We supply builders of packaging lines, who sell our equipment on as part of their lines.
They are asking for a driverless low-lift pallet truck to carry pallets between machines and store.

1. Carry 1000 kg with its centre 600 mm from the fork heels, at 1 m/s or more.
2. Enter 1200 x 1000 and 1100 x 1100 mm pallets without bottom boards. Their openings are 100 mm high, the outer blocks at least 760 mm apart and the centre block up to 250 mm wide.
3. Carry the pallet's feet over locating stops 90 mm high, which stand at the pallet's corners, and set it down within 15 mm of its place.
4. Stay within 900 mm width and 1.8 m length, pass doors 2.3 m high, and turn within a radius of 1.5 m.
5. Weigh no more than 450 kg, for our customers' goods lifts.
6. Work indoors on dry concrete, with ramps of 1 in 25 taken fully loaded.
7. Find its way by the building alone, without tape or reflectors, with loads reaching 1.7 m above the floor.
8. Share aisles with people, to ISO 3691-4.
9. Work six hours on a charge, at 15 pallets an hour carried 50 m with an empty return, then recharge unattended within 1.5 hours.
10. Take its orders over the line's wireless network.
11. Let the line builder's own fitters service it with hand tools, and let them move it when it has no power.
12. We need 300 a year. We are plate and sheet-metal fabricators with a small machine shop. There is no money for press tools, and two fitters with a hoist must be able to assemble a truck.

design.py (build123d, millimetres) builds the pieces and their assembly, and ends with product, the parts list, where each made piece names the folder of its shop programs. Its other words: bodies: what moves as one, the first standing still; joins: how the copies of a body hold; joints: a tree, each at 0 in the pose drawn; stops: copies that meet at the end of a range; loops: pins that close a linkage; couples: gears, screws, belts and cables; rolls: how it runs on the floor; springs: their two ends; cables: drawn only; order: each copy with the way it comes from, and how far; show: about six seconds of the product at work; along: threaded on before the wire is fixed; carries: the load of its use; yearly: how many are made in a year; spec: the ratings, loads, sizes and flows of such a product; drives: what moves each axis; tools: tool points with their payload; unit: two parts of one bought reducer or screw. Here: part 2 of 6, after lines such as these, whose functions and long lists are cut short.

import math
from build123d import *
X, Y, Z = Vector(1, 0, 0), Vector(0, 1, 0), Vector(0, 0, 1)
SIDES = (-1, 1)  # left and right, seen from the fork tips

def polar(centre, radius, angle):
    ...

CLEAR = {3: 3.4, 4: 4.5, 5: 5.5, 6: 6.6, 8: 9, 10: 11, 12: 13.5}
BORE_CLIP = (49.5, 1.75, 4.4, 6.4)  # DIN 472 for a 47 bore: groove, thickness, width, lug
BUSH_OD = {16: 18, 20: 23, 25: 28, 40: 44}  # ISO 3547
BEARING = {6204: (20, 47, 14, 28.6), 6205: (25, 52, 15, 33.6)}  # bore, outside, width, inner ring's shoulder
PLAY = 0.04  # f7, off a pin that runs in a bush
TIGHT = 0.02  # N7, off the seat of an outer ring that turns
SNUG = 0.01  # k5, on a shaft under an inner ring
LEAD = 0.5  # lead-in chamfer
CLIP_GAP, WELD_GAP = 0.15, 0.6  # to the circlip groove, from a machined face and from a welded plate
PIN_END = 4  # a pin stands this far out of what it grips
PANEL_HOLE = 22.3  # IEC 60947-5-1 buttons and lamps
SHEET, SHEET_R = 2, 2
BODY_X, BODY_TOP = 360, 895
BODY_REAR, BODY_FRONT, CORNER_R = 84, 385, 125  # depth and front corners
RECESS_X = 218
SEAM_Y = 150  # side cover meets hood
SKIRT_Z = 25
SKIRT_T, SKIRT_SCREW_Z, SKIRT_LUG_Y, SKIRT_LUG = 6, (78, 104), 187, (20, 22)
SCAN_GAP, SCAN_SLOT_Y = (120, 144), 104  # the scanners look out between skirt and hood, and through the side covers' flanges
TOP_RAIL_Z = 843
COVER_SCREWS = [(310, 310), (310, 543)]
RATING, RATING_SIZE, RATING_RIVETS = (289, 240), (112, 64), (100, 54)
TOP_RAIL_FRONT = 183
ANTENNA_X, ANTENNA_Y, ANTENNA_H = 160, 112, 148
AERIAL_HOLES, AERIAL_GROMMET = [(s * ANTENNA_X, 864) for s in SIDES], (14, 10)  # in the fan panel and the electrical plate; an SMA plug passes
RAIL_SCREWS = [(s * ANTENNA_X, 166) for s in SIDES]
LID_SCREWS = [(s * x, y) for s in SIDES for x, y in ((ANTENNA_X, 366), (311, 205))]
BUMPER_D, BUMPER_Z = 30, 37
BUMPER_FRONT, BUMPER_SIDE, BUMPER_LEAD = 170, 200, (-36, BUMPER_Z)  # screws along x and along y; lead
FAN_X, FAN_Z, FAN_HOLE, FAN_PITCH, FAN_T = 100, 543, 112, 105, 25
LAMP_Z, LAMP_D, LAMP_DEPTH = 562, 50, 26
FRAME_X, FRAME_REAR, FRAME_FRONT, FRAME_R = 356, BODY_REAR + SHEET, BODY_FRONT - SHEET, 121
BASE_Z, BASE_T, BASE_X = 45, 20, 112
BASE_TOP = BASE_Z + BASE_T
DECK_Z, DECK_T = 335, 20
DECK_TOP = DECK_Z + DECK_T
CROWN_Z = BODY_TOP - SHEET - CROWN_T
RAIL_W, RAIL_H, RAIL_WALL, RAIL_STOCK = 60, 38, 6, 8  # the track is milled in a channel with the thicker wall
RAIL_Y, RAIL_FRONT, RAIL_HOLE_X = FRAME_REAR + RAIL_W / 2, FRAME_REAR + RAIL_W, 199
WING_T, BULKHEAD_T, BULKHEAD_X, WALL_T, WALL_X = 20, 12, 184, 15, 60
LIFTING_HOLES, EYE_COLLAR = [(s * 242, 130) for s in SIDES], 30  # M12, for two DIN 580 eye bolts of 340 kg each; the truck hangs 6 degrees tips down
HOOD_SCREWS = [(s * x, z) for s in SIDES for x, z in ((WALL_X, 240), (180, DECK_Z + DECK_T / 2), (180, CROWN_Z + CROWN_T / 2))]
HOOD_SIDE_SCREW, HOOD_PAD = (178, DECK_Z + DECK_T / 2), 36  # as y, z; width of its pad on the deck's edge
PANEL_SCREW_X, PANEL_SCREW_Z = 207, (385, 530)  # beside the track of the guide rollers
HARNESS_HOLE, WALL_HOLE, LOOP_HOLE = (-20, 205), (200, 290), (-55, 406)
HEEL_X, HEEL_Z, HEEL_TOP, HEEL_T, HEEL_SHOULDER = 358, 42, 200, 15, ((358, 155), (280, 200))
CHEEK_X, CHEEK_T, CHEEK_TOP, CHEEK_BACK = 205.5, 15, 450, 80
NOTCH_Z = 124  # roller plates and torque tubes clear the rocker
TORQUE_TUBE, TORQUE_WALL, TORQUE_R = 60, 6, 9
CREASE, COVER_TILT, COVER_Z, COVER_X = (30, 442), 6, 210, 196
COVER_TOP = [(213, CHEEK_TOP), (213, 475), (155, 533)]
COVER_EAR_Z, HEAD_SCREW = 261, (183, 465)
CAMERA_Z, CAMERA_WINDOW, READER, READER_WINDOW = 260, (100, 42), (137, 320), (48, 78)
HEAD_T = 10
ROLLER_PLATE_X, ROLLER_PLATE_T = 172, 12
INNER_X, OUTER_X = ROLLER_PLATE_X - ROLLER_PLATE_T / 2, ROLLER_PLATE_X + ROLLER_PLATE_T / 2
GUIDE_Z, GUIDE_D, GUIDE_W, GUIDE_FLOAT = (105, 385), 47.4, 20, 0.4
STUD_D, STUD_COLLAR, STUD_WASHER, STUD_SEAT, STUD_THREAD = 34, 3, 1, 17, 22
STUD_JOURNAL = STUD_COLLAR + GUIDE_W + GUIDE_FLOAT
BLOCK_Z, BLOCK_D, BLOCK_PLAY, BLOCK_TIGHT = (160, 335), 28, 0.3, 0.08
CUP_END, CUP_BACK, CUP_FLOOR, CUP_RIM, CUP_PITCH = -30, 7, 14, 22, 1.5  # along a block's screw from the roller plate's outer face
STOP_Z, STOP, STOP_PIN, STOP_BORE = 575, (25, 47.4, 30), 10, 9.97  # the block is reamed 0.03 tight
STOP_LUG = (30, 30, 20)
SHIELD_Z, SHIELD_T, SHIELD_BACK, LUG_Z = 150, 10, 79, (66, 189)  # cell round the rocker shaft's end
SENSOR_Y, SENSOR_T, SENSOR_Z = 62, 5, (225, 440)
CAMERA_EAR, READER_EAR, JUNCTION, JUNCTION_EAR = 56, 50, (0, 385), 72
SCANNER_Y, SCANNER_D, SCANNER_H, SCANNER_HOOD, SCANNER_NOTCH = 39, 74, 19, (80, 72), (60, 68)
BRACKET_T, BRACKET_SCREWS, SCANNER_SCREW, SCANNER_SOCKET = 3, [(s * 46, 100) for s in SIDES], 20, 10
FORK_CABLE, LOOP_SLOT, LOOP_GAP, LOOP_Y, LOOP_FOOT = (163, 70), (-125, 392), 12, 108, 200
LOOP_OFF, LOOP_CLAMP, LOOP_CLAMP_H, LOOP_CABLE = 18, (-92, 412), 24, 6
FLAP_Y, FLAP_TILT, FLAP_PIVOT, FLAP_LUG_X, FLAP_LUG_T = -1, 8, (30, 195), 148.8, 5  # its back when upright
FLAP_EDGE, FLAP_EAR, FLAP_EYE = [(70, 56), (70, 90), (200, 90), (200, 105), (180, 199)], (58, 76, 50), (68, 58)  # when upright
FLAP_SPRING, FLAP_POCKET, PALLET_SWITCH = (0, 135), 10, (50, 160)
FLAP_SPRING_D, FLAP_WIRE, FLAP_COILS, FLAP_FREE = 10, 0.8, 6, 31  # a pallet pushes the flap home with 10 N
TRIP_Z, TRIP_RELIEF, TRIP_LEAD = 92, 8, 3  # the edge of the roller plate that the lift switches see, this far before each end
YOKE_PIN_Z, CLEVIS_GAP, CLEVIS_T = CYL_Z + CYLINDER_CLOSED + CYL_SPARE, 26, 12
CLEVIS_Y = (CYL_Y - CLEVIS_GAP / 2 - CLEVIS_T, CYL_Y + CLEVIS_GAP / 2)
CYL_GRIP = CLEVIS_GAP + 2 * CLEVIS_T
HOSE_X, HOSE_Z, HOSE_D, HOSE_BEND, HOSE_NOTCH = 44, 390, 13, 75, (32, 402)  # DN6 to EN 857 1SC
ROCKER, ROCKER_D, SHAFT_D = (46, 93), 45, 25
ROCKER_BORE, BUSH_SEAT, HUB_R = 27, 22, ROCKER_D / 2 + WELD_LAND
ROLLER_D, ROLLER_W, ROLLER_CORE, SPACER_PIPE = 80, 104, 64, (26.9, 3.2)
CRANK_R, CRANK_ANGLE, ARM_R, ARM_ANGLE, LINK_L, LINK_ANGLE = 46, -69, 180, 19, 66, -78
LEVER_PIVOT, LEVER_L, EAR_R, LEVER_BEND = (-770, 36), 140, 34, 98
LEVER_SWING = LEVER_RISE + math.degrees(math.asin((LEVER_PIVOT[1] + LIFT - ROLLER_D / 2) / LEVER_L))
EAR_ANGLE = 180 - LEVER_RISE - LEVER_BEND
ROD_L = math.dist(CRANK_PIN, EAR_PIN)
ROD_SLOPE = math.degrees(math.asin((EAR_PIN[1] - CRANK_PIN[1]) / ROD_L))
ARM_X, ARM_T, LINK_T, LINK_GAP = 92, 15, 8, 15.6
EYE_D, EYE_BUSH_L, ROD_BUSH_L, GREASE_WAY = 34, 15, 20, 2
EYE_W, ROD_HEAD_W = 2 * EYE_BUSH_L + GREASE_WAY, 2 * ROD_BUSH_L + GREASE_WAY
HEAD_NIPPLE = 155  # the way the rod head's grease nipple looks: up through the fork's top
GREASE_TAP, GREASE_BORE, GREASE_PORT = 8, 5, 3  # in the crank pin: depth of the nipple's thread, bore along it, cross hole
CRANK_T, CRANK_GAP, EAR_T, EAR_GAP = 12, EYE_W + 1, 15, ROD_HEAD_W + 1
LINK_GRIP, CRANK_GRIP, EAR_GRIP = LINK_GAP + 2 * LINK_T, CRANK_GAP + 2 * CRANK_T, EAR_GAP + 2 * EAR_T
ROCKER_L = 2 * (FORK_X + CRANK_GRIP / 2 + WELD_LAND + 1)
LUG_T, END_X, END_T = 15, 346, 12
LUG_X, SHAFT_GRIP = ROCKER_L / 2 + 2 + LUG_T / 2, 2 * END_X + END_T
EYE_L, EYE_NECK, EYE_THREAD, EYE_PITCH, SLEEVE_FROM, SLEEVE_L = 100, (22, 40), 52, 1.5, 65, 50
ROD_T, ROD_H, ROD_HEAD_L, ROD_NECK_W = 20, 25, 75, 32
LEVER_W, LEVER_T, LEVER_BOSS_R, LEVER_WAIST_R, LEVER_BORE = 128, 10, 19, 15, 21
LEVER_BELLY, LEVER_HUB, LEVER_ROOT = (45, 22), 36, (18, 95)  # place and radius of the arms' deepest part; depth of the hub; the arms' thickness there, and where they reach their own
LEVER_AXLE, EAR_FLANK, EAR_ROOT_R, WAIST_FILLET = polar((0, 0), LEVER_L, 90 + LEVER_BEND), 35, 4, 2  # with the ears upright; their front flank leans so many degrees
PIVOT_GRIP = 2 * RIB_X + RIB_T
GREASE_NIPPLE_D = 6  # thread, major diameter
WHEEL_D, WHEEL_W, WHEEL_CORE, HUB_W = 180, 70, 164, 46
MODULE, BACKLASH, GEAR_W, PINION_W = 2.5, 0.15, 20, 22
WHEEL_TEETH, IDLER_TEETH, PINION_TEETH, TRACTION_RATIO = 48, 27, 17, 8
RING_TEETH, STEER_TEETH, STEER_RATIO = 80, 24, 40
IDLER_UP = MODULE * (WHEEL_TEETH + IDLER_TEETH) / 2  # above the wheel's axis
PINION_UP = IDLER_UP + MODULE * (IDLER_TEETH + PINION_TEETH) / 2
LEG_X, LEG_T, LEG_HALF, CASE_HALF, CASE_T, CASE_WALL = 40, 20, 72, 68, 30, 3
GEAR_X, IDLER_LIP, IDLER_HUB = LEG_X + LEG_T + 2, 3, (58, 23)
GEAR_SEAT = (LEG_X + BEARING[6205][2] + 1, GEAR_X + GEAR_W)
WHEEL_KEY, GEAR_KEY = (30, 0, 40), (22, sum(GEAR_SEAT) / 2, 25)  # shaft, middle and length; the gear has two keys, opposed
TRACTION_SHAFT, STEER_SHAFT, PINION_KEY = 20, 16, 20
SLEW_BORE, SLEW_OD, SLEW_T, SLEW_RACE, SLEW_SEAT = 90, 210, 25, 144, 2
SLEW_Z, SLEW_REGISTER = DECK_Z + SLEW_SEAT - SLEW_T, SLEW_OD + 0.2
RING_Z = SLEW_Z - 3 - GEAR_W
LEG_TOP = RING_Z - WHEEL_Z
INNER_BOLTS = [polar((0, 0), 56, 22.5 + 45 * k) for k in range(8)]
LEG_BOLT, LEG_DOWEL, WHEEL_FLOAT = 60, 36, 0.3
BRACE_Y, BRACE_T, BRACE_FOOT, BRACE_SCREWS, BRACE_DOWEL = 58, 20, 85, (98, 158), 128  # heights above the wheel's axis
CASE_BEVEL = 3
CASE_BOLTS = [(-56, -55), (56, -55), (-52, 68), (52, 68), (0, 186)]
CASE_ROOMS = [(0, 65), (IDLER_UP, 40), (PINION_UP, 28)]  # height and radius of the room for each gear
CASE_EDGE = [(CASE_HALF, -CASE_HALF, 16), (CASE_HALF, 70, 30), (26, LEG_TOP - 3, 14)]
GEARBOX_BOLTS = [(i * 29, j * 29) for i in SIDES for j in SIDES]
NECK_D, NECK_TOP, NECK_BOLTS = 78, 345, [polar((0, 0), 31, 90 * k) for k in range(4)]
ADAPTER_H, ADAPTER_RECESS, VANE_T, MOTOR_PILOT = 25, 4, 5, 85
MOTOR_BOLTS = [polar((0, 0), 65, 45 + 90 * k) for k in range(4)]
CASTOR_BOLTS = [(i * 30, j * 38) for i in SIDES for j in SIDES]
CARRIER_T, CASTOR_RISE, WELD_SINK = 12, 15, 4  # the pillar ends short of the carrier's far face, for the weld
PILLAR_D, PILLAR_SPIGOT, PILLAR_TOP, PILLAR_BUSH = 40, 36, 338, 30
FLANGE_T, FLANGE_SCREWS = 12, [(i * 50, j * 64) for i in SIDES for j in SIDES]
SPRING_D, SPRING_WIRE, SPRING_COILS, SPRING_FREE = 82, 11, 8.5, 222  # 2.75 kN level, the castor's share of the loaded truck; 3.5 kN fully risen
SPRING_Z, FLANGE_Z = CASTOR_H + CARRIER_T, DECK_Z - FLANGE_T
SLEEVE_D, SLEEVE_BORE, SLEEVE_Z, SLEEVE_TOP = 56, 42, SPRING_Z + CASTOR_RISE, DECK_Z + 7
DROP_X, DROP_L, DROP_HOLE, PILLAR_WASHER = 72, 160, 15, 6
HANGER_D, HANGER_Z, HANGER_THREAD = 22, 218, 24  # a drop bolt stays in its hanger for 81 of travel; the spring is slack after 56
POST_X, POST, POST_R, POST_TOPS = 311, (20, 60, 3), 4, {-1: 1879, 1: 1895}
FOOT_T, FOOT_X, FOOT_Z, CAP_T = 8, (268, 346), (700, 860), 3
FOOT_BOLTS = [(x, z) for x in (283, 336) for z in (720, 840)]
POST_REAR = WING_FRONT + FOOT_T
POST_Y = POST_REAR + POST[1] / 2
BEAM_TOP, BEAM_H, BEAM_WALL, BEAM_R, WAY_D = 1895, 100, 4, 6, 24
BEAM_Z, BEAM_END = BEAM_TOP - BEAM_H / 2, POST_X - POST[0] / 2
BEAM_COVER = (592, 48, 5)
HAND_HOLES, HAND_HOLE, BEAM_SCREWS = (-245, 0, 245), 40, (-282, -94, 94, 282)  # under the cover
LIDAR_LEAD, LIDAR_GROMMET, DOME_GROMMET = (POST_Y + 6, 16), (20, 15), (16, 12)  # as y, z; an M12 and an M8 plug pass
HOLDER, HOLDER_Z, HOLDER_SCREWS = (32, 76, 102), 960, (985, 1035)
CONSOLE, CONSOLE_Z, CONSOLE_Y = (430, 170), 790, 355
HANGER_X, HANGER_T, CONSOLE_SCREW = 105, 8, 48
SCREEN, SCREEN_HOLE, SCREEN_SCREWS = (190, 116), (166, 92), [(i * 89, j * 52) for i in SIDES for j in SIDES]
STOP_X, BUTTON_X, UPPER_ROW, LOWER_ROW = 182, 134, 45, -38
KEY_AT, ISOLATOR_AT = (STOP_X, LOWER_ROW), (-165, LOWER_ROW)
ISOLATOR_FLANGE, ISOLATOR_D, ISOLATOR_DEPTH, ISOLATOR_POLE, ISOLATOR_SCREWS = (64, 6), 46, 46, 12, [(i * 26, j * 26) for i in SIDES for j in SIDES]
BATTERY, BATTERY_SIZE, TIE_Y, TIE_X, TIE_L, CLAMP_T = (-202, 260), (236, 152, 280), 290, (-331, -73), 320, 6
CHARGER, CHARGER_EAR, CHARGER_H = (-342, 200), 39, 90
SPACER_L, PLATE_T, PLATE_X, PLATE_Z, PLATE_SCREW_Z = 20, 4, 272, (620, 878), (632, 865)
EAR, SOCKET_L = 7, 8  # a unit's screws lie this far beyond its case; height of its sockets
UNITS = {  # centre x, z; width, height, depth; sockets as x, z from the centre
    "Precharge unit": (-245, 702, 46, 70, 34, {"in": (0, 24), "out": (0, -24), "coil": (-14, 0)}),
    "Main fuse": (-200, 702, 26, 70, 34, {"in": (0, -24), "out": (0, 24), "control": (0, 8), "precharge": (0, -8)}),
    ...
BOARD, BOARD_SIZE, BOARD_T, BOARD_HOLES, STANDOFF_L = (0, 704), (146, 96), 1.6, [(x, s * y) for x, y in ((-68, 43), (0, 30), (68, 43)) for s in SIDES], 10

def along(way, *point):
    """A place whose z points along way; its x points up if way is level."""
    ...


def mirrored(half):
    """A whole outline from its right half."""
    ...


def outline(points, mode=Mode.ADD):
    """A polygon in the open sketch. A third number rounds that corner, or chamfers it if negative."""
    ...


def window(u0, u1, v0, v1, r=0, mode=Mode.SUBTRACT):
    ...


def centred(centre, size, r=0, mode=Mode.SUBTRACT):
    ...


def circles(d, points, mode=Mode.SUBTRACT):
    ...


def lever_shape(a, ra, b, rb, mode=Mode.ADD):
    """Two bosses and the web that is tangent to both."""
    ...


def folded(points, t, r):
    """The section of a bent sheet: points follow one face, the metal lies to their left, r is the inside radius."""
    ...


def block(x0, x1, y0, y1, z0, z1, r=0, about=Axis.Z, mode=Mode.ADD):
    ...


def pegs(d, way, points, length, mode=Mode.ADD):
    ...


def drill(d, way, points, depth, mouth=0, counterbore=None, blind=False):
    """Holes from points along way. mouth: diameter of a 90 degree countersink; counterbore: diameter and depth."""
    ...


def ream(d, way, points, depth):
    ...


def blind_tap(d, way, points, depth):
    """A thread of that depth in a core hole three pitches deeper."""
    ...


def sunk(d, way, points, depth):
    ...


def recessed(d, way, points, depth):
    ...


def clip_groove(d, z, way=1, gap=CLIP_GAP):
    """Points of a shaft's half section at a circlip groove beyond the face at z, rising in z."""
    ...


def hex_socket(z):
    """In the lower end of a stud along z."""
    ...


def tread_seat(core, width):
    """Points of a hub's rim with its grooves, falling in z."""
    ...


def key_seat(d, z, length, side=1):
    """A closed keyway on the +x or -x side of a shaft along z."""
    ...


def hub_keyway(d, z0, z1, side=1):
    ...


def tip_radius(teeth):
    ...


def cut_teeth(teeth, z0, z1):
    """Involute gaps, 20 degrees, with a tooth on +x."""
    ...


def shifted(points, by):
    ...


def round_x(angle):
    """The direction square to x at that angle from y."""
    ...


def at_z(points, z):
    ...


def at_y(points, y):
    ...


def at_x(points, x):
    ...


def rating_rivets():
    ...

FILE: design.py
COVER_FACE = Plane((0, *CREASE), x_dir=X, z_dir=(0, *polar((0, 0), 1, 180 - COVER_TILT)))  # the back of the cover's sloping part


def down_cover(z):
    return (z - CREASE[1]) / math.cos(math.radians(COVER_TILT))


def on_cover(x, z, out=0):
    return tuple(COVER_FACE.from_local_coords((x, down_cover(z), out)))


def make_cheek():
    with BuildPart() as cheek:
        with BuildSketch(Plane.YZ):
            outline([(HEEL_T, NOTCH_Z + TORQUE_TUBE), (CHEEK_BACK, NOTCH_Z + TORQUE_TUBE, 10), (CHEEK_BACK, CHEEK_TOP, 10), (CREASE[0], CHEEK_TOP), CREASE, on_cover(0, HEEL_TOP)[1:], (HEEL_T, HEEL_TOP)])
        extrude(amount=CHEEK_T / 2, both=True)
        blind_tap(5, -COVER_FACE.z_dir, [on_cover(0, COVER_EAR_Z)], 12)
    return cheek.part


def make_roller_plate():
    back, front, face = CREASE[0] + HEAD_T, RAIL_FRONT - RAIL_WALL, -ROLLER_PLATE_T / 2
    foot = [(74, BASE_TOP), (front - TRIP_RELIEF, BASE_TOP), (front - TRIP_RELIEF, TRIP_Z, 3), (front, TRIP_Z)]
    with BuildPart() as plate:
        with BuildSketch(Plane.YZ):
            outline([(HEEL_T, NOTCH_Z), (74, NOTCH_Z, 12), *foot, (front, 505, 8), (back, 505), (back, CREASE[1]), (HEEL_T, HEEL_TOP + 15)])
        extrude(amount=ROLLER_PLATE_T / 2, both=True)
        ream(STUD_SEAT, X, [(face, RAIL_Y, z) for z in GUIDE_Z], ROLLER_PLATE_T)
        drill(20, X, [(face, RAIL_Y, z) for z in BLOCK_Z], ROLLER_PLATE_T)  # M20 x 1.5
        drill(6, X, at_x([FLAP_PIVOT], face), ROLLER_PLATE_T)
    return plate.part


def make_stop_lug():
    with BuildPart() as lug:
        with BuildSketch():
            Rectangle(*STOP_LUG[:2])
        extrude(amount=-STOP_LUG[2])
    return lug.part


def make_head_plate():
    with BuildPart() as head:
        with BuildSketch(Plane.XZ):
            outline(mirrored([COVER_TOP[0], *((x, z - 2, 6) for x, z in COVER_TOP[1:])]))
            circles(34, [(0, YOKE_PIN_Z)])
        extrude(amount=-HEAD_T)
        drill(5, Y, [(s * HEAD_SCREW[0], 0, HEAD_SCREW[1]) for s in SIDES], HEAD_T)
    return head.part


def make_yoke():
    with BuildPart() as yoke:
        with BuildSketch(Plane.XZ):
            outline(mirrored([(INNER_X, -34), (INNER_X, 12), (60, 36, 40)]))
        extrude(amount=-CLEVIS_T)
        ream(20, Y, [(0, 0, 0)], CLEVIS_T)
    return yoke.part


def make_shaft_lug():
    with BuildPart() as lug:
        with BuildSketch(Plane.YZ):
            outline([(HEEL_T, LUG_Z[0]), (SHIELD_BACK, LUG_Z[0], 6), (SHIELD_BACK, LUG_Z[1], 6), (HEEL_T, LUG_Z[1])])
        extrude(amount=LUG_T / 2, both=True)
        ream(SHAFT_D, X, [(-LUG_T / 2, *ROCKER)], LUG_T)
    return lug.part


def make_end_plate():
    with BuildPart() as plate:
        with BuildSketch(Plane.YZ):
            outline([(HEEL_T, 48), (SHIELD_BACK, 48, 15), (SHIELD_BACK, SHIELD_Z), (HEEL_T, SHIELD_Z)])
        extrude(amount=END_T / 2, both=True)
        ream(SHAFT_D, X, [(-END_T / 2, *ROCKER)], END_T)
    return plate.part


def make_rocker_guard():
    """Braces the shaft lug to the end plate, above and below the shaft."""
    half = (END_X - END_T / 2 - LUG_X - LUG_T / 2) / 2
    with BuildPart() as guard:
        with BuildSketch():
            window(-half, half, HEEL_T, SHIELD_BACK - 6, mode=Mode.ADD)
        extrude(amount=SHIELD_T)
    return guard.part


def sensor_screws():
    return [p for s in SIDES for p in ((s * CAMERA_EAR, CAMERA_Z), (READER[0], READER[1] + s * READER_EAR), (JUNCTION[0] + s * JUNCTION_EAR, JUNCTION[1]))]


def make_sensor_plate():
    with BuildPart() as plate:
        with BuildSketch(Plane.XZ):
            window(-INNER_X, INNER_X, *SENSOR_Z, mode=Mode.ADD)
            centred(LOOP_SLOT, (24, 40), 9)
        extrude(amount=-SENSOR_T)
        drill(4, Y, at_y([*sensor_screws(), LOOP_CLAMP], 0), SENSOR_T)
    return plate.part


# ---------------------------------------------------------------- fitted to the carriage


def make_guide_roller():
    with BuildPart() as roller:
        with BuildSketch(Plane.XZ):
            outline([(BUSH_OD[20] / 2, 0, -LEAD), (GUIDE_D / 2, 0, -1.5), (GUIDE_D / 2, GUIDE_W, -1.5), (BUSH_OD[20] / 2, GUIDE_W, -LEAD)])
        revolve(axis=Axis.Z)
    return roller.part


def make_guide_stud():
    """Its collar, at z = 0, seats on the roller plate; a hex key holds it against the nut."""
    r, shank, clip = (20 - PLAY) / 2, (STUD_SEAT - PLAY) / 2, STUD_JOURNAL + STUD_WASHER
    end, relief = -ROLLER_PLATE_T - STUD_THREAD, 2 - ROLLER_PLATE_T
    with BuildPart() as stud:
        with BuildSketch(Plane.XZ):
            outline([(0, end), (8, end, -1.5), (8, relief - 5), (6.5, relief - 5), (6.5, relief), (shank, relief), (shank, 0), (STUD_D / 2, 0), (STUD_D / 2, STUD_COLLAR), (r, STUD_COLLAR),
                     *clip_groove(2 * r, clip), (r, clip + PIN_END, -LEAD), (0, clip + PIN_END)])
        revolve(axis=Axis.Z)
        hex_socket(end)
    return stud.part


def make_side_block():
    """Wear plug, pressed into the cup of its screw."""
    r, face = (BLOCK_D + BLOCK_TIGHT) / 2, RECESS_X - RAIL_WALL - BLOCK_PLAY - OUTER_X
    with BuildPart() as plug:
        with BuildSketch(Plane.XZ):
            outline([(0, CUP_FLOOR), (r, CUP_FLOOR, -1), (r, face, -1), (0, face)])
        revolve(axis=Axis.Z)
    return plug.part


def make_block_screw():
    """M20 x 1.5. Set with a hex key from inside the raised carriage to leave 0.3 between side block and rail, and locked by its nut."""
    r, bore = STUD_D / 2, BLOCK_D / 2
    with BuildPart() as screw:
        with BuildSketch(Plane.XZ):
            outline([(0, CUP_END), (10, CUP_END, -1.2), (10, CUP_BACK - 3), (8.8, CUP_BACK - 3), (8.8, CUP_BACK), (r, CUP_BACK), (r, CUP_RIM, -LEAD), (bore, CUP_RIM, -LEAD), (bore, CUP_FLOOR), (0, CUP_FLOOR)])
        revolve(axis=Axis.Z)
        drill(12, -Z, [(0, 0, CUP_FLOOR)], 1, blind=True)
        hex_socket(CUP_END)
    return screw.part


def make_carriage_cover():
    foot = down_cover(COVER_Z)
    with BuildPart() as cover:
        with BuildSketch(Plane.YZ):
            folded([polar(CREASE, 5, -90 - COVER_TILT), CREASE, (CREASE[0], CREASE[1] + 5)], SHEET, SHEET_R)
        extrude(amount=COVER_X, both=True)
        with BuildSketch(COVER_FACE):
            window(-COVER_X, COVER_X, foot, -5, mode=Mode.ADD)
            centred((0, down_cover(COVER_EAR_Z)), (2 * COVER_TOP[0][0], 40), 3, Mode.ADD)
            centred((0, down_cover(CAMERA_Z)), CAMERA_WINDOW, 8)
            centred((READER[0], down_cover(READER[1])), READER_WINDOW, 2)
            circles(CLEAR[5], [(s * CHEEK_X, down_cover(COVER_EAR_Z)) for s in SIDES])
        extrude(amount=SHEET)
        with BuildSketch(Plane.XZ.offset(-CREASE[0])):
            outline(mirrored([(COVER_X, CREASE[1] + 5), (COVER_X, CHEEK_TOP), COVER_TOP[0], *((*p, 8) for p in COVER_TOP[1:])]))
            circles(CLEAR[5], [(s * HEAD_SCREW[0], HEAD_SCREW[1]) for s in SIDES])
        extrude(amount=SHEET)
    return cover.part


def make_pallet_flap():
    """Hangs with its foot out, so that any load pushes it upright. It is 6.7 from the pallet switch when out, and trips it 9 before the pallet is home."""
    with BuildPart() as flap:
        with BuildSketch(Plane.XZ.offset(-FLAP_Y)):
            outline(mirrored([(*p, 3) for p in FLAP_EDGE]))
            window(*FLAP_EAR, FLAP_EDGE[3][1], 3, Mode.ADD)
            circles(5, [FLAP_EYE])
        extrude(amount=SHEET)
    return flap.part


def behind_flap(z):
    """The y of the flap's back at that height, with the flap out."""
    (y, hinge_z), tilt = FLAP_PIVOT, math.radians(FLAP_TILT)
    return y - (y - FLAP_Y) / math.cos(tilt) - (hinge_z - z) * math.tan(tilt)


FLAP_SEAT = behind_flap(FLAP_SPRING[1] + FLAP_SPRING_D / 2)


def make_flap_lug():
    """Reaches through the heel plate; its tail rests against the back of it."""
    y, z = FLAP_PIVOT
    with BuildPart() as lug:
        with BuildSketch(Plane.YZ):
            outline([(behind_flap(z - 11), z - 11), (HEEL_T, z - 11), (HEEL_T, z - 30), (y - 6, z - 30), (y + 13, z - 8, 8), (y + 13, z + 13, 10), (FLAP_Y + 4, z + 13), (behind_flap(z + 6), z + 6)])
        extrude(amount=FLAP_LUG_T / 2, both=True)
        drill(8.1, X, [(-FLAP_LUG_T / 2, y, z)], FLAP_LUG_T)
    return lug.part


def make_coil(outside, wire, length):
    with BuildPart() as spring:
        with BuildSketch():
            Circle(outside / 2)
            Circle(outside / 2 - wire, mode=Mode.SUBTRACT)
        extrude(amount=length)
    return spring.part


def make_flap_spring():
    return make_coil(FLAP_SPRING_D, FLAP_WIRE, FLAP_POCKET - FLAP_SEAT)


def make_scanner_bracket():
    """Lies on the base plate, on each side of the cylinder's foot, so that the scanner stays down and looks under a raised pallet."""
    x, y = BRACKET_SCREWS[1]
    with BuildPart() as bracket:
        with BuildSketch():
            outline(mirrored([(SCANNER_SCREW + 12, SCANNER_Y - 16, 6), (x + 10, SCANNER_Y + 16, 10), (x + 10, y + 10, 4), (x - 10, y + 10, 4), (x - 10, CLEVIS_Y[0] - 8, 5)]))
            circles(CLEAR[5], BRACKET_SCREWS)
        extrude(amount=BRACKET_T)
        sunk(4, -Z, [(s * SCANNER_SCREW, SCANNER_Y, BRACKET_T) for s in SIDES], BRACKET_T)
    return bracket.part


# ---------------------------------------------------------------- lift linkage


def make_pin(d, grip):
    """A ground pin with a circlip groove beyond each end of what it grips."""
    r, end = (d - PLAY) / 2, grip / 2 + PIN_END
    with BuildPart() as pin:
        with BuildSketch(Plane.XZ):
            outline([(0, -end), (r, -end, -LEAD), *clip_groove(2 * r, -grip / 2, -1, WELD_GAP), *clip_groove(2 * r, grip / 2, 1, WELD_GAP), (r, end, -LEAD), (0, end)])
        revolve(axis=Axis.Z)
    return pin.part


def make_cylinder_pin():
    return make_pin(20, CYL_GRIP)


def make_link_pin():
    return make_pin(20, LINK_GRIP)


def make_crank_pin():
    """A nipple in its inner end feeds the grease way between the eye bolt's bushes."""
    end = CRANK_GRIP / 2 + PIN_END
    with BuildPart() as pin:
        add(make_pin(20, CRANK_GRIP))
        drill(GREASE_BORE, Z, [(0, 0, -end)], end + GREASE_PORT, counterbore=(GREASE_NIPPLE_D, GREASE_TAP), blind=True)  # M6
        drill(GREASE_PORT, -X, [(10, 0, 0)], 10, mouth=GREASE_PORT + 2 * LEAD)
    return pin.part


def make_ear_pin():
    return make_pin(20, EAR_GRIP)


def make_pivot_pin():
    return make_pin(20, PIVOT_GRIP)


def make_roller_axle():
    return make_pin(20, LEVER_W)


def make_rocker_shaft():
    with BuildPart() as shaft:
        add(make_pin(SHAFT_D, SHAFT_GRIP))
        drill(8, -Z, [(0, 0, SHAFT_GRIP / 2 + PIN_END)], 12, blind=True)  # the cap's seat
    return shaft.part


def make_rocker_tube():
    """A flanged bush sits in each end; the seats are reamed after welding."""
    end, seat = ROCKER_L / 2, BUSH_OD[SHAFT_D] / 2
    with BuildPart() as tube:
        with BuildSketch(Plane.XZ):
            half = [(ROCKER_BORE / 2, end - BUSH_SEAT), (seat, end - BUSH_SEAT), (seat, end, -LEAD), (ROCKER_D / 2, end, -LEAD)]
            outline([*half, *((r, -z, *rest) for r, z, *rest in reversed(half))])
        revolve(axis=Axis.Z)
    return tube.part


def make_arm(length, root_r, end_r, pin, t):
    """An arm along y that is slid on the rocker tube and welded all round on both faces with 5 mm fillets."""
    with BuildPart() as arm:
        with BuildSketch(Plane.YZ):
            Circle(HUB_R)
            lever_shape((0, 0), root_r, (length, 0), end_r)
            circles(ROCKER_D + 0.2, [(0, 0)])
        extrude(amount=t / 2, both=True)
        ream(pin, X, [(-t / 2, length, 0)], t)
    return arm.part


def make_rocker_arm():
    return make_arm(ARM_R, HUB_R, 22, BUSH_OD[20], ARM_T)


def make_crank():
    return make_arm(CRANK_R, HUB_R - 3, 18, 20, CRANK_T)  # its flank clears the heel plate with the forks raised


def lever_casting(stock=0):
    """About its pivot, with the ears upright. The hub reaches toward the roller, and has a waist between the ears for the rod's head. stock: on each outer face."""
    belly, belly_r = polar((0, 0), LEVER_BELLY[0], 90 + LEVER_BEND), LEVER_BELLY[1]
    side, r, (root, taper), lean = LEVER_W / 2, EYE_D / 2, LEVER_ROOT, math.radians(EAR_FLANK)
    peak = EAR_R + r / math.tan(lean / 2)
    with BuildPart() as lever:
        with BuildSketch(Plane.YZ):
            lever_shape((0, 0), LEVER_BOSS_R, belly, belly_r)
            lever_shape(belly, belly_r, LEVER_AXLE, LEVER_BOSS_R)
        extrude(amount=side + stock, both=True)
        with BuildSketch(Plane.YZ):
            outline([(r - peak * math.tan(lean), 0), (r, 0), (r, peak, r)])
        extrude(amount=EAR_GRIP / 2, both=True)
        fillet(lever.edges(Select.NEW), EAR_ROOT_R)
        with BuildPart(mode=Mode.SUBTRACT) as gap:
            with BuildSketch(Plane.YZ):
                window(belly[0], LEVER_L, -LEVER_L, LEVER_L, mode=Mode.ADD)
                lever_shape((0, 0), LEVER_WAIST_R, belly, belly_r, Mode.SUBTRACT)
            extrude(amount=EAR_GAP / 2, both=True)
            fillet(gap.edges().filter_by(Axis.X, reverse=True).filter_by(lambda edge: edge.center().length < LEVER_BELLY[0] + belly_r), WAIST_FILLET)
        with BuildSketch():
            outline(mirrored([(side - LEVER_T, -2 * LEVER_L), (side - LEVER_T, -taper, 100), (side - root, -LEVER_HUB, 15)]))
        extrude(amount=LEVER_L, both=True, mode=Mode.SUBTRACT)
    return lever.part

def make_roller_lever():
    """One steel casting: arms, hub and ears have no weld between them."""
    side = LEVER_W / 2
    with BuildPart() as lever:
        add(lever_casting())
        drill(LEVER_BORE, X, [(-side, 0, 0)], LEVER_W)
        for s in SIDES:
            ream(BUSH_OD[20], -s * X, [(s * side, 0, 0)], BUSH_SEAT)
            ream(20, -s * X, [(s * side, *LEVER_AXLE)], LEVER_T)
            ream(20, -s * X, [(s * EAR_GRIP / 2, 0, EAR_R)], EAR_T)
    return lever.part


def make_link():
    with BuildPart() as link:
        with BuildSketch(Plane.YZ):
            lever_shape((0, 0), 19, (LINK_L, 0), 19)
        extrude(amount=LINK_T / 2, both=True)
        ream(20, X, [(-LINK_T / 2, y, 0) for y in (0, LINK_L)], LINK_T)
    return link.part


def greased_eye(wide):
    """The seat of two bushes along x."""
    for s in SIDES:
        ream(BUSH_OD[20], -s * X, [(s * wide / 2, 0, 0)], wide / 2)


def rod_head_casting():
    """Its eye is the origin; its neck runs toward the heel along y, and arches over the lever's waist when the forks are raised."""
    r, half, turn = EYE_D / 2, ROD_H / 2, EAR_ANGLE + LEVER_SWING + ROD_SLOPE - 90
    (y, z), run = polar((0, r), EAR_R, turn - 90), r * math.tan(math.radians(turn / 2))
    with BuildPart() as head:
        with BuildSketch(Plane.YZ):
            outline([(-r, r, r), (-r, -r, r), (run, -r, r), (y - run, z, r), (y + 8, z, r), (y + 26, -half, 20), (ROD_HEAD_L, -half), (ROD_HEAD_L, half), (ROD_HEAD_L - 10, half, 20), (42, r, 40)])
        extrude(amount=ROD_HEAD_W / 2, both=True)
        with BuildSketch():
            outline(mirrored([(ROD_HEAD_W / 2, -EYE_D), (ROD_HEAD_W / 2, 25, 40), (ROD_NECK_W / 2, ROD_HEAD_L)]))
        extrude(amount=EYE_D, both=True, mode=Mode.INTERSECT)
    return head.part


def make_rod_head():
    nipple = round_x(HEAD_NIPPLE)
    with BuildPart() as head:
        add(rod_head_casting())
        greased_eye(ROD_HEAD_W)
        drill(6, -nipple, [nipple * EYE_D / 2], EYE_D / 4)
    return head.part


def make_push_rod():
    """Flat bar from the rod's head to its sleeve, butt-welded right through to both."""
    with BuildPart() as rod:
        block(-ROD_T / 2, ROD_T / 2, ROD_HEAD_L, ROD_L - SLEEVE_FROM - SLEEVE_L, -ROD_H / 2, ROD_H / 2)
    return rod.part


def eye_bolt_casting(stock=0):
    """Its shank points to -z. stock: on the shank's end."""
    with BuildPart() as bolt:
        pegs(EYE_D, X, [(-EYE_W / 2, 0, 0)], EYE_W)
        pegs(EYE_NECK[0], -Z, [(0, 0, 0)], EYE_L + stock)
        fillet(bolt.edges(Select.NEW), 2)
    return bolt.part


def make_eye_bolt():
    """Its shank is turned down to M20 x 1.5. It fits either way up, so the fork's tip is set by half turns."""
    neck, shoulder = EYE_NECK
    with BuildPart() as bolt:
        add(eye_bolt_casting())
        with BuildSketch(Plane.XZ):
            outline([(neck, -EYE_L), (neck, -shoulder), (neck / 2, -shoulder), (10, -shoulder - 1), (10, 1.5 - EYE_L), (8.5, -EYE_L)])
        revolve(axis=Axis.Z, mode=Mode.SUBTRACT)
        greased_eye(EYE_W)
    return bolt.part


def make_rod_sleeve():
    with BuildPart() as sleeve:
        with BuildSketch(Plane.XZ):
            outline([(10, 0, -LEAD), (18, 0, -1), (18, SLEEVE_L, -1), (10, SLEEVE_L)])  # M20 x 1.5
        revolve(axis=Axis.Z)
    return sleeve.part


def make_roller_hub():
    seat, width = BEARING[6204][1] - TIGHT, BEARING[6204][2]
    with BuildPart() as hub:
        with BuildSketch(Plane.XZ):
            half = [(20, ROLLER_W / 2 - width), (seat / 2, ROLLER_W / 2 - width), (seat / 2, ROLLER_W / 2, -LEAD)]
            outline([*half, *tread_seat(ROLLER_CORE, ROLLER_W), *((r, -z, *rest) for r, z, *rest in reversed(half))])
        revolve(axis=Axis.Z)
    return hub.part


def make_tread(core, outside, width):
    with BuildPart() as tread:
        with BuildSketch(Plane.XZ):
            outline([(outside / 2, -width / 2, 4), (outside / 2, width / 2, 4), *tread_seat(core, width)])
        revolve(axis=Axis.Z)
    return tread.part


def make_roller_tread():
    return make_tread(ROLLER_CORE, ROLLER_D, ROLLER_W)


def make_roller_spacer():
    half = ROLLER_W / 2 - BEARING[6204][2]
    with BuildPart() as spacer:
        with BuildSketch(Plane.XZ):
            window(SPACER_PIPE[0] / 2 - SPACER_PIPE[1], SPACER_PIPE[0] / 2, -half, half, -LEAD, Mode.ADD)
        revolve(axis=Axis.Z)
    return spacer.part


# ---------------------------------------------------------------- steered drive


def brace_screws():
    return [(s * BRACE_Y, up) for s in SIDES for up in BRACE_SCREWS]


def brace_holes():
    """In either leg."""
    recessed(10, -X, at_x(brace_screws(), LEG_T), LEG_T)
    ream(8, X, [(0, s * BRACE_Y, BRACE_DOWEL) for s in SIDES], LEG_T)


def make_gear_leg():
    """Faced on both sides. Its origin lies on the wheel's axis, in the face toward the wheel."""
    _, seat, width, _ = BEARING[6205]
    with BuildPart() as leg:
        with BuildSketch(Plane.YZ):
            outline(mirrored([(LEG_HALF, -CASE_HALF, 18), (LEG_HALF, LEG_TOP)]))
        extrude(amount=LEG_T)
        drill(44, X, [(0, 0, 0)], LEG_T)
        ream(seat, X, [(0, 0, 0)], width)
        ream(50, X, [(0, 0, PINION_UP)], LEG_T)
        ream(16, X, [(0, 0, IDLER_UP)], LEG_T)
        recessed(6, -X, at_x(shifted(GEARBOX_BOLTS, (0, PINION_UP)), LEG_T), LEG_T)
        drill(5, -X, at_x(CASE_BOLTS, LEG_T), LEG_T)
        brace_holes()
        blind_tap(10, -Z, [(LEG_T / 2, s * LEG_BOLT, LEG_TOP) for s in SIDES], 20)
        drill(8, -Z, [(LEG_T / 2, s * LEG_DOWEL, LEG_TOP) for s in SIDES], 12, mouth=8 + 2 * LEAD, blind=True)
    return leg.part


def make_plain_leg():
    """Hangs on the two braces alone, so that it comes off sideways for a tyre change; its deeper seat gives the bearings their end float."""
    _, seat, width, _ = BEARING[6205]
    with BuildPart() as leg:
        with BuildSketch(Plane.YZ):
            outline(mirrored([(40, -44, 36), (LEG_HALF, BRACE_FOOT - 10, 40), (LEG_HALF, LEG_TOP - 1, 3)]))
        extrude(amount=LEG_T)
        drill(44, X, [(0, 0, 0)], LEG_T)
        ream(seat, X, [(0, 0, 0)], width + WHEEL_FLOAT)
        brace_holes()
    return leg.part


def make_leg_brace():
    """One on each side of the gearbox closes the legs to a box and widens their foot under the ring gear, which stays shut to 5 kN sideways at the tyre."""
    with BuildPart() as brace:
        with BuildSketch(Plane.XZ):
            window(-LEG_X, LEG_X, BRACE_FOOT, LEG_TOP, mode=Mode.ADD)
        extrude(amount=BRACE_T / 2, both=True)
        blind_tap(10, -Z, [(0, 0, LEG_TOP)], 24)
        for s in SIDES:
            blind_tap(10, -s * X, [(s * LEG_X, 0, up) for up in BRACE_SCREWS], 24)
            drill(8, -s * X, [(s * LEG_X, 0, BRACE_DOWEL)], 12, mouth=8 + 2 * LEAD, blind=True)
    return brace.part


def make_gear_case():
    """Packed with grease and set on liquid gasket. Its origin lies on the wheel's axis, in its joint face; x is up."""
    with BuildPart() as case:
        with BuildSketch():
            outline([(up, y, r) for y, up, r in mirrored(CASE_EDGE)])
        extrude(amount=CASE_T)
        chamfer(case.edges().group_by(Axis.Z)[-1], CASE_BEVEL)
        for up, r in CASE_ROOMS:
            pegs(2 * r, Z, [(up, 0, 0)], CASE_T - CASE_WALL, Mode.SUBTRACT)
        recessed(5, -Z, [(up, y, CASE_T) for y, up in CASE_BOLTS], CASE_T)
    return case.part


def make_wheel_axle():
    hub, (shoulder, clip), journal = HUB_W / 2, GEAR_SEAT, (25 + SNUG) / 2
    with BuildPart() as axle:
        with BuildSketch(Plane.XZ):
            outline([(0, -shoulder), (journal, -shoulder, -LEAD), (journal, 0.5 - hub), (15, 0.5 - hub, -LEAD), (15, hub), (19, hub), (19, LEG_X - 4), (16, LEG_X - 4), (16, LEG_X), (journal, LEG_X),
                     (journal, shoulder, -LEAD), (11, shoulder), *clip_groove(22, clip), (11, clip + PIN_END, -LEAD), (0, clip + PIN_END)])
        revolve(axis=Axis.Z)
        key_seat(*WHEEL_KEY)
        for s in SIDES:
            key_seat(*GEAR_KEY, s)
    return axle.part


def make_axle_spacer():
    length = LEG_X - HUB_W / 2
    with BuildPart() as spacer:
        with BuildSketch(Plane.XZ):
            outline([(12.55, 0, -LEAD), (19, 0, -LEAD), (19, length - 4), (16, length - 4), (16, length), (12.55, length, -LEAD)])
        revolve(axis=Axis.Z)
    return spacer.part


def make_wheel_hub():
    with BuildPart() as hub:
        with BuildSketch(Plane.XZ):
            half = [(15, HUB_W / 2, -LEAD), (WHEEL_CORE / 2 - 14, HUB_W / 2, 3), (WHEEL_CORE / 2 - 10, WHEEL_W / 2)]
            outline([*half, *tread_seat(WHEEL_CORE, WHEEL_W), *((r, -z, *rest) for r, z, *rest in reversed(half))])
        revolve(axis=Axis.Z)
        hub_keyway(30, -HUB_W / 2, HUB_W / 2)
    return hub.part


def make_wheel_tyre():
    return make_tread(WHEEL_CORE, WHEEL_D, WHEEL_W)


def make_wheel_gear():
    hub, tip = GEAR_SEAT[0] - GEAR_X, tip_radius(WHEEL_TEETH)
    with BuildPart() as gear:
        with BuildSketch(Plane.XZ):
            outline([(11, hub, -LEAD), (20, hub, -LEAD), (20, 0), (tip, 0, -LEAD), (tip, GEAR_W, -LEAD), (11, GEAR_W, -LEAD)])
        revolve(axis=Axis.Z)
        for s in SIDES:
            hub_keyway(22, hub, GEAR_W, s)
        cut_teeth(WHEEL_TEETH, 0, GEAR_W)
    return gear.part


def make_idler_gear():
    """Its bearing lies between a lip and a circlip."""
    seat, tip, (hub, top), groove = (BEARING[6204][1] - TIGHT) / 2, tip_radius(IDLER_TEETH), IDLER_HUB, BORE_CLIP[0] / 2
    near = IDLER_LIP + BEARING[6204][2]
    far = near + BORE_CLIP[1] + 0.1
    with BuildPart() as gear:
        with BuildSketch(Plane.XZ):
            outline([(20, 0), (tip, 0, -LEAD), (tip, GEAR_W, -LEAD), (hub / 2, GEAR_W, 1), (hub / 2, top, -LEAD), (seat, top, -LEAD),
                     (seat, far), (groove, far), (groove, near), (seat, near), (seat, IDLER_LIP), (20, IDLER_LIP)])
        revolve(axis=Axis.Z)
        cut_teeth(IDLER_TEETH, 0, GEAR_W)
    return gear.part


def make_pinion(teeth, bore):
    with BuildPart() as gear:
        with BuildSketch(Plane.XZ):
            outline([(bore / 2, 0, -LEAD), (tip_radius(teeth), 0, -LEAD), (tip_radius(teeth), PINION_W, -LEAD), (bore / 2, PINION_W, -LEAD)])
        revolve(axis=Axis.Z)
        hub_keyway(bore, 0, PINION_W)
        cut_teeth(teeth, 0, PINION_W)
    return gear.part


def make_traction_pinion():
    return make_pinion(PINION_TEETH, TRACTION_SHAFT)


def make_steering_pinion():
    return make_pinion(STEER_TEETH, STEER_SHAFT)


def make_idler_pin():
    """Its collar, at z = 0, seats on the gear leg; the shank is 0.03 tight, with a circlip behind the leg."""
    seat, shank = GEAR_X + IDLER_LIP - LEG_X - LEG_T, 16.03
    clip, tail, journal = seat + BEARING[6204][2], -LEG_T - 3, 20 + SNUG
    with BuildPart() as pin:
        with BuildSketch(Plane.XZ):
            outline([(0, tail), (shank / 2, tail, -LEAD), *clip_groove(shank, -LEG_T, -1), (shank / 2, 0), (13, 0), (13, seat), (journal / 2, seat), *clip_groove(journal, clip), (journal / 2, clip + PIN_END, -LEAD), (0, clip + PIN_END)])
        revolve(axis=Axis.Z)
    return pin.part


def leg_spots(y):
    """Over the gear leg."""
    return [(LEG_X + LEG_T / 2, s * y) for s in SIDES]


def make_ring_gear():
    """Also the crown of the wheel fork."""
    tip, seat, bore = tip_radius(RING_TEETH), SLEW_Z - RING_Z, NECK_D / 2 + 1
    with BuildPart() as gear:
        with BuildSketch(Plane.XZ):
            outline([(bore, 0, -1), (tip, 0, -LEAD), (tip, GEAR_W, -LEAD), (68, GEAR_W), (68, seat), (SLEW_BORE / 2 - 0.01, seat), (SLEW_BORE / 2 - 0.01, seat + 8, -1), (bore, seat + 8, -LEAD)])
        revolve(axis=Axis.Z)
        drill(8, -Z, at_z(INNER_BOLTS, seat), seat)
        recessed(10, -Z, [(0, s * BRACE_Y, seat) for s in SIDES], seat)
        recessed(10, -Z, at_z(leg_spots(LEG_BOLT), GEAR_W), GEAR_W)
        drill(8, Z, at_z(leg_spots(LEG_DOWEL), 0), 12, mouth=8 + 2 * LEAD, blind=True)
        cut_teeth(RING_TEETH, 0, GEAR_W)
    return gear.part


def make_motor_adapter():
    floor = ADAPTER_H - ADAPTER_RECESS
    with BuildPart() as adapter:
        with BuildSketch(Plane.XZ):
            outline([(20, 0), (NECK_D / 2, 0), (NECK_D / 2, -3, -LEAD), (74, -3, -1), (74, ADAPTER_H, -1), (MOTOR_PILOT / 2, ADAPTER_H, -LEAD), (MOTOR_PILOT / 2, floor), (20, floor)])
        revolve(axis=Axis.Z)
        recessed(6, -Z, at_z(NECK_BOLTS, floor), floor)
        drill(8, -Z, at_z(MOTOR_BOLTS, ADAPTER_H), ADAPTER_H + 3)
    return adapter.part


def make_steering_vane():
    """The nose trips a limit switch at 91 degrees; a shoulder meets its stop pin at 93."""
    with BuildPart() as vane:
        with BuildSketch():
            Circle(78)
            outline([(0, 0), (*polar((0, 0), 95, -38), 2), polar((0, 0), 95, -18), (95, -8), (109, -8, 3), (109, 8, 3), (95, 8), polar((0, 0), 95, 18), (*polar((0, 0), 95, 38), 2)])
            circles(MOTOR_PILOT + 0.5, [(0, 0)])
            circles(CLEAR[8], MOTOR_BOLTS)
        extrude(amount=VANE_T)
    return vane.part


# ---------------------------------------------------------------- castor suspension


def make_castor_carrier():
    """The two drop bolts pass loosely: they keep it from turning, wind the spring's whole preload on and off, and hold it with the truck level."""
    with BuildPart() as carrier:
        with BuildSketch():
            outline(mirrored([(44, -52, 14), (DROP_X + 20, -22, 14), (DROP_X + 20, 22, 14), (44, 52, 14)]))
            circles(PILLAR_SPIGOT + 0.2, [(0, 0)])
            circles(DROP_HOLE, [(s * DROP_X, 0) for s in SIDES])
        extrude(amount=CARRIER_T)
        drill(CLEAR[8], -Z, at_z(CASTOR_BOLTS, CARRIER_T), CARRIER_T)
    return carrier.part


def make_castor_flange():
    """With sleeve and hangers welded in, it makes the castor a cartridge that is screwed under the deck with its spring held."""
    with BuildPart() as flange:
        with BuildSketch():
            outline(mirrored([(64, -78, 14), (DROP_X + 22, -18, 14), (DROP_X + 22, 18, 14), (64, 78, 14)]))
            circles(SLEEVE_D + 0.2, [(0, 0)])
            circles(HANGER_D + 0.2, [(s * DROP_X, 0) for s in SIDES])
        extrude(amount=FLANGE_T)
        drill(CLEAR[10], -Z, at_z(FLANGE_SCREWS, FLANGE_T), FLANGE_T)
    return flange.part


def make_castor_sleeve():
    """Welded above its flange; the carrier meets its lower end after the full rise."""
    seat, bore, low, high = BUSH_OD[PILLAR_D] / 2, SLEEVE_BORE / 2, SLEEVE_Z + PILLAR_BUSH, DECK_Z - PILLAR_BUSH
    with BuildPart() as sleeve:
        with BuildSketch(Plane.XZ):
            outline([(seat, SLEEVE_Z, -LEAD), (SLEEVE_D / 2, SLEEVE_Z, -LEAD), (SLEEVE_D / 2, SLEEVE_TOP, -LEAD), (seat, SLEEVE_TOP, -LEAD), (seat, high), (bore, high), (bore, low), (seat, low)])
        revolve(axis=Axis.Z)
    return sleeve.part


def make_bolt_hanger():
    """Welded below the flange; M12 at z = 0, and hollow above for the end of the drop bolt."""
    top = DECK_Z - 2 - HANGER_Z
    with BuildPart() as hanger:
        with BuildSketch(Plane.XZ):
            outline([(0, 0), (HANGER_D / 2, 0, -LEAD), (HANGER_D / 2, top, -LEAD), (0, top)])
        revolve(axis=Axis.Z)
        drill(12, Z, [(0, 0, 0)], top)
        drill(CLEAR[12], -Z, [(0, 0, top)], top - HANGER_THREAD, blind=True)
    return hanger.part


def make_castor_pillar():
    """Its spigot is welded into the carrier from below; its shoulder lies at z = 0."""
    r, end, top = (PILLAR_D - PLAY) / 2, WELD_SINK - CARRIER_T, PILLAR_TOP - SPRING_Z
    with BuildPart() as pillar:
        with BuildSketch(Plane.XZ):
            outline([(0, end), (PILLAR_SPIGOT / 2, end, -LEAD), (PILLAR_SPIGOT / 2, 0), (r, 0), (r, top, -1), (0, top)])
        revolve(axis=Axis.Z)
    return pillar.part


def make_castor_spring():
    return make_coil(SPRING_D, SPRING_WIRE, FLANGE_Z - SPRING_Z)


# ---------------------------------------------------------------- covers


def make_side_cover(side):
    with BuildPart() as cover:
        with BuildSketch(Plane.XY.offset(BASE_Z)):
            folded([(RECESS_X, BODY_REAR), (BODY_X, BODY_REAR), (BODY_X, SEAM_Y)], SHEET, SHEET_R)
        extrude(amount=BODY_TOP - BASE_Z)
        with BuildSketch(Plane.YZ.offset(BODY_X)):  # the side scanner looks through here
            window(SCAN_SLOT_Y, SEAM_Y + 10, *SCAN_GAP, 4, Mode.ADD)
        extrude(amount=-SHEET, mode=Mode.SUBTRACT)
        if side > 0:
            drill(CLEAR[4], Y, at_y(COVER_SCREWS, BODY_REAR), SHEET)
            drill(3.1, Y, at_y(rating_rivets(), BODY_REAR), SHEET)
        else:
            mirror(about=Plane.YZ, mode=Mode.REPLACE)
    return cover.part


def make_left_cover():
    return make_side_cover(-1)


def make_right_cover():
    return make_side_cover(1)


def make_rating_plate():
    with BuildPart() as plate:
        with BuildSketch(Plane.XZ):
            RectangleRounded(*RATING_SIZE, 3)
            with GridLocations(*RATING_RIVETS, 2, 2):
                Circle(1.55, mode=Mode.SUBTRACT)
        extrude(amount=1)
    return plate.part


def wrap_round(t):
    folded(mirrored([(BODY_X, SEAM_Y + 1), (BODY_X, BODY_FRONT)]), t, CORNER_R - t)


def skirt_screws():
    sides = [along(s * X, s * BODY_X, SKIRT_LUG_Y, z) for s in SIDES for z in SKIRT_SCREW_Z]
    return sides + [along(Y, s * WALL_X, BODY_FRONT, z) for s in SIDES for z in SKIRT_SCREW_Z]


def make_skirt():
    """Carries the bumper, and arches round the wheels from the base plate's nose to its ears."""
    with BuildPart() as skirt:
        with BuildSketch(Plane.XY.offset(SKIRT_Z)):
            wrap_round(SKIRT_T)
        extrude(amount=SCAN_GAP[0] - SKIRT_Z)
        drill(14, -Y, at_y([BUMPER_LEAD], BODY_FRONT), SKIRT_T)
        for s in SIDES:
            drill(CLEAR[5], -Y, [(s * BUMPER_FRONT, BODY_FRONT, BUMPER_Z)], SKIRT_T)
            drill(CLEAR[5], -s * X, [(s * BODY_X, BUMPER_SIDE, BUMPER_Z)], SKIRT_T)
            sunk(6, -Y, [(s * WALL_X, BODY_FRONT, z) for z in SKIRT_SCREW_Z], SKIRT_T)
            sunk(6, -s * X, [(s * BODY_X, SKIRT_LUG_Y, z) for z in SKIRT_SCREW_Z], SKIRT_T)
    return skirt.part


def make_hood():
    with BuildPart() as hood:
        with BuildSketch(Plane.XY.offset(SCAN_GAP[1])):
            wrap_round(SHEET)
        extrude(amount=BODY_TOP - SCAN_GAP[1])
        with BuildSketch(Plane.XZ.offset(-BODY_FRONT)):
            centred((0, CONSOLE_Z), (CONSOLE[0] - 8, CONSOLE[1] - 8), 6, Mode.ADD)
            for s in SIDES:  # air inlets
                with Locations((s * 120, 510)), GridLocations(0, 16, 1, 8):
                    SlotOverall(150, 6)
            circles(CLEAR[5], HOOD_SCREWS, Mode.ADD)
        extrude(amount=SHEET, mode=Mode.SUBTRACT)
        for s in SIDES:
            drill(CLEAR[5], -s * X, at_x([HOOD_SIDE_SCREW], s * BODY_X), SHEET)
        with BuildSketch(Plane.YZ.offset(-BODY_X)):  # charging contacts
            centred((CHARGER[1], DECK_TOP + 48), (56, 70), 5, Mode.ADD)
        extrude(amount=SHEET, mode=Mode.SUBTRACT)
    return hood.part


def make_lid():
    gap = 0.5
    edge, rear, slot = BODY_X - SHEET - gap, FRAME_REAR + gap, POST[0] / 2 + 1
    with BuildPart() as lid:
        with BuildSketch():
            outline(mirrored([(RECESS_X, TOP_RAIL_FRONT + gap), (RECESS_X, rear), (POST_X - slot, rear), (POST_X - slot, POST_REAR + POST[1] + 1), (POST_X + slot, POST_REAR + POST[1] + 1), (POST_X + slot, rear),
                              (edge, rear, 2), (edge, FRAME_FRONT - gap, CORNER_R - SHEET - gap)]))
            circles(CLEAR[5], LID_SCREWS)
            circles(EYE_COLLAR + 2, LIFTING_HOLES)
        extrude(amount=SHEET)
    return lid.part


def make_top_rail():
    with BuildPart() as rail:
        with BuildSketch(Plane.YZ):
            folded([(TOP_RAIL_FRONT, BODY_TOP), (BODY_REAR, BODY_TOP), (BODY_REAR, TOP_RAIL_Z)], SHEET, SHEET_R)
        extrude(amount=RECESS_X - 0.5, both=True)
        drill(CLEAR[5], -Z, at_z(RAIL_SCREWS, BODY_TOP), SHEET)
        drill(6.5, -Z, [(s * ANTENNA_X, ANTENNA_Y, BODY_TOP) for s in SIDES], SHEET)  # SMA bulkhead sockets
    return rail.part


def fan_screws():
    return [(s * FAN_X + i * FAN_PITCH / 2, FAN_Z + j * FAN_PITCH / 2) for s in SIDES for i in SIDES for j in SIDES]


def make_fan_panel():
    with BuildPart() as panel:
        with BuildSketch(Plane.XZ):
            window(4 - RECESS_X, RECESS_X - 4, DECK_TOP + 8, CROWN_Z - 2, 3, Mode.ADD)
            circles(FAN_HOLE, [(s * FAN_X, FAN_Z) for s in SIDES])
            circles(CLEAR[4], fan_screws())
            circles(PANEL_HOLE, [(0, LAMP_Z)])
            circles(CLEAR[5], [(s * PANEL_SCREW_X, z) for s in SIDES for z in PANEL_SCREW_Z])
            circles(CLEAR[6], [(s * RAIL_HOLE_X, z) for s in SIDES for z in PLATE_SCREW_Z])
            circles(8, [(s * RAIL_HOLE_X, STOP_Z) for s in SIDES])  # a punch drives out the lift stops' dowels
            circles(25.2, [LOOP_HOLE])  # M25 gland
            circles(AERIAL_GROMMET[0], AERIAL_HOLES)
            window(HOSE_X - HOSE_NOTCH[0] / 2, HOSE_X + HOSE_NOTCH[0] / 2, DECK_Z, HOSE_NOTCH[1], 12)
        extrude(amount=-SHEET)
    return panel.part


def buttons():
    """Start button, signal lamp and sounder."""
    return [(BUTTON_X, LOWER_ROW), (BUTTON_X, UPPER_ROW), (-BUTTON_X, UPPER_ROW)]


def isolator_screws():
    return shifted(ISOLATOR_SCREWS, ISOLATOR_AT)


def make_console():
    (w, h), rim, corner = CONSOLE, FRAME_FRONT - CONSOLE_Y, SHEET + SHEET_R + 1
    with BuildPart() as pan:
        with BuildSketch():
            folded([(-w / 2, rim), (-w / 2, 0), (w / 2, 0), (w / 2, rim)], SHEET, SHEET_R)
        extrude(amount=h / 2 - corner, both=True)
        with BuildSketch(Plane.YZ):
            folded([(rim, h / 2), (0, h / 2), (0, -h / 2), (rim, -h / 2)], SHEET, SHEET_R)
        extrude(amount=w / 2 - corner, both=True)
        with BuildSketch(Plane.XZ):
            RectangleRounded(*SCREEN_HOLE, 2)
            circles(PANEL_HOLE, [*buttons(), KEY_AT, *((s * STOP_X, UPPER_ROW) for s in SIDES)], Mode.ADD)
            circles(ISOLATOR_D + 1, [ISOLATOR_AT], Mode.ADD)
            circles(CLEAR[5], [(i * HANGER_X, j * CONSOLE_SCREW) for i in SIDES for j in SIDES], Mode.ADD)
        extrude(amount=-SHEET, mode=Mode.SUBTRACT)
        drill(5.4, Y, at_y(SCREEN_SCREWS + isolator_screws(), 0), SHEET)  # M4 clinch nuts
    return pan.part


# ---------------------------------------------------------------- battery holder and electrics


def make_battery_tray():
    long, wide = (size / 2 + SHEET + SHEET_R for size in BATTERY_SIZE[:2])
    with BuildPart() as tray:
        with BuildSketch(Plane.YZ):
            folded([(-wide, 20), (-wide, 0), (wide, 0), (wide, 20)], SHEET, SHEET_R)
        extrude(amount=long - 10, both=True)
        with BuildSketch(Plane.XZ.offset(-8)):
            folded([(-long, 20), (-long, 0), (long, 0), (long, 20)], SHEET, SHEET_R)
        extrude(amount=wide - 6)
        with BuildSketch():
            window(TIE_X[0] - BATTERY[0] - 11, TIE_X[1] - BATTERY[0] + 11, TIE_Y - BATTERY[1] - 14, TIE_Y - BATTERY[1] + 14, 5, Mode.ADD)
            circles(CLEAR[8], [(x - BATTERY[0], TIE_Y - BATTERY[1]) for x in TIE_X])
        extrude(amount=SHEET)
    return tray.part


def make_battery_clamp():
    span = TIE_X[1] - TIE_X[0]
    with BuildPart() as clamp:
        with BuildSketch():
            SlotCenterToCenter(span, 28)
            circles(CLEAR[8], [(s * span / 2, 0) for s in SIDES])
        extrude(amount=CLAMP_T)
    return clamp.part


def unit_screws():
    return [(x, z + s * (h / 2 + EAR)) for x, z, w, h, *_ in UNITS.values() for s in SIDES]


def make_electrical_plate():
    with BuildPart() as plate:
        with BuildSketch(Plane.XZ):
            window(-PLATE_X, PLATE_X, *PLATE_Z, 6, Mode.ADD)
            circles(CLEAR[6], [(s * RAIL_HOLE_X, z) for s in SIDES for z in PLATE_SCREW_Z])
            circles(AERIAL_GROMMET[0], AERIAL_HOLES)
        extrude(amount=-PLATE_T)
        drill(4, Y, at_y(unit_screws(), 0), PLATE_T)
        drill(4.2, Y, at_y(shifted(BOARD_HOLES, BOARD), 0), PLATE_T)
    return plate.part


def make_io_board():
    with BuildPart() as board:
        with BuildSketch():
            Rectangle(*BOARD_SIZE)
            circles(3.2, BOARD_HOLES)
        extrude(amount=BOARD_T)
    return board.part


# ---------------------------------------------------------------- gantry


def make_post(side):
    (w, d, wall), top = POST, POST_TOPS[side] - CAP_T
    with BuildPart() as post:
        with BuildSketch(Plane.XY.offset(FOOT_Z[0])):
            RectangleRounded(w, d, POST_R)
            RectangleRounded(w - 2 * wall, d - 2 * wall, POST_R - wall, mode=Mode.SUBTRACT)
        extrude(amount=top - FOOT_Z[0])
        drill(WAY_D, side * X, [(-side * w / 2, 0, BEAM_Z)], wall)  # cable way
        if side > 0:
            drill(3, -X, [(w / 2, 14, z) for z in HOLDER_SCREWS], wall)
    return post.part


def make_left_post():
    return make_post(-1)


def make_right_post():
    return make_post(1)


def make_post_foot():
    with BuildPart() as foot:
        with BuildSketch(Plane.XZ):
            window(*FOOT_X, *FOOT_Z, 6, Mode.ADD)
            circles(CLEAR[8], FOOT_BOLTS)
        extrude(amount=FOOT_T / 2, both=True)
    return foot.part


def make_post_cap():
    with BuildPart() as cap:
        with BuildSketch():
            RectangleRounded(*POST[:2], POST_R)
        extrude(amount=CAP_T)
    return cap.part

def make_beam():
    with BuildPart() as beam:
        with BuildSketch(Plane.YZ.offset(CAP_T - BEAM_END)):
            RectangleRounded(POST[1], BEAM_H, BEAM_R)
            RectangleRounded(POST[1] - 2 * BEAM_WALL, BEAM_H - 2 * BEAM_WALL, BEAM_R - BEAM_WALL, mode=Mode.SUBTRACT)
        extrude(amount=2 * BEAM_END - CAP_T)
        drill(WAY_D, Y, [(0, -POST[1] / 2, 0)], BEAM_WALL)  # cable way
        drill(LIDAR_GROMMET[0], -Z, [(0, LIDAR_LEAD[0] - POST_Y, BEAM_H / 2)], BEAM_WALL)
        drill(HAND_HOLE, Z, [(x, 0, -BEAM_H / 2) for x in HAND_HOLES], BEAM_WALL)  # the leads are guided round each corner here
        drill(4, Z, [(x, 0, -BEAM_H / 2) for x in BEAM_SCREWS], BEAM_WALL)
    return beam.part


def make_beam_cover():
    with BuildPart() as cover:
        with BuildSketch():
            RectangleRounded(*BEAM_COVER[:2], 3)
        extrude(amount=BEAM_COVER[2])
        sunk(4, Z, [(x, 0, 0) for x in BEAM_SCREWS], BEAM_COVER[2])
    return cover.part
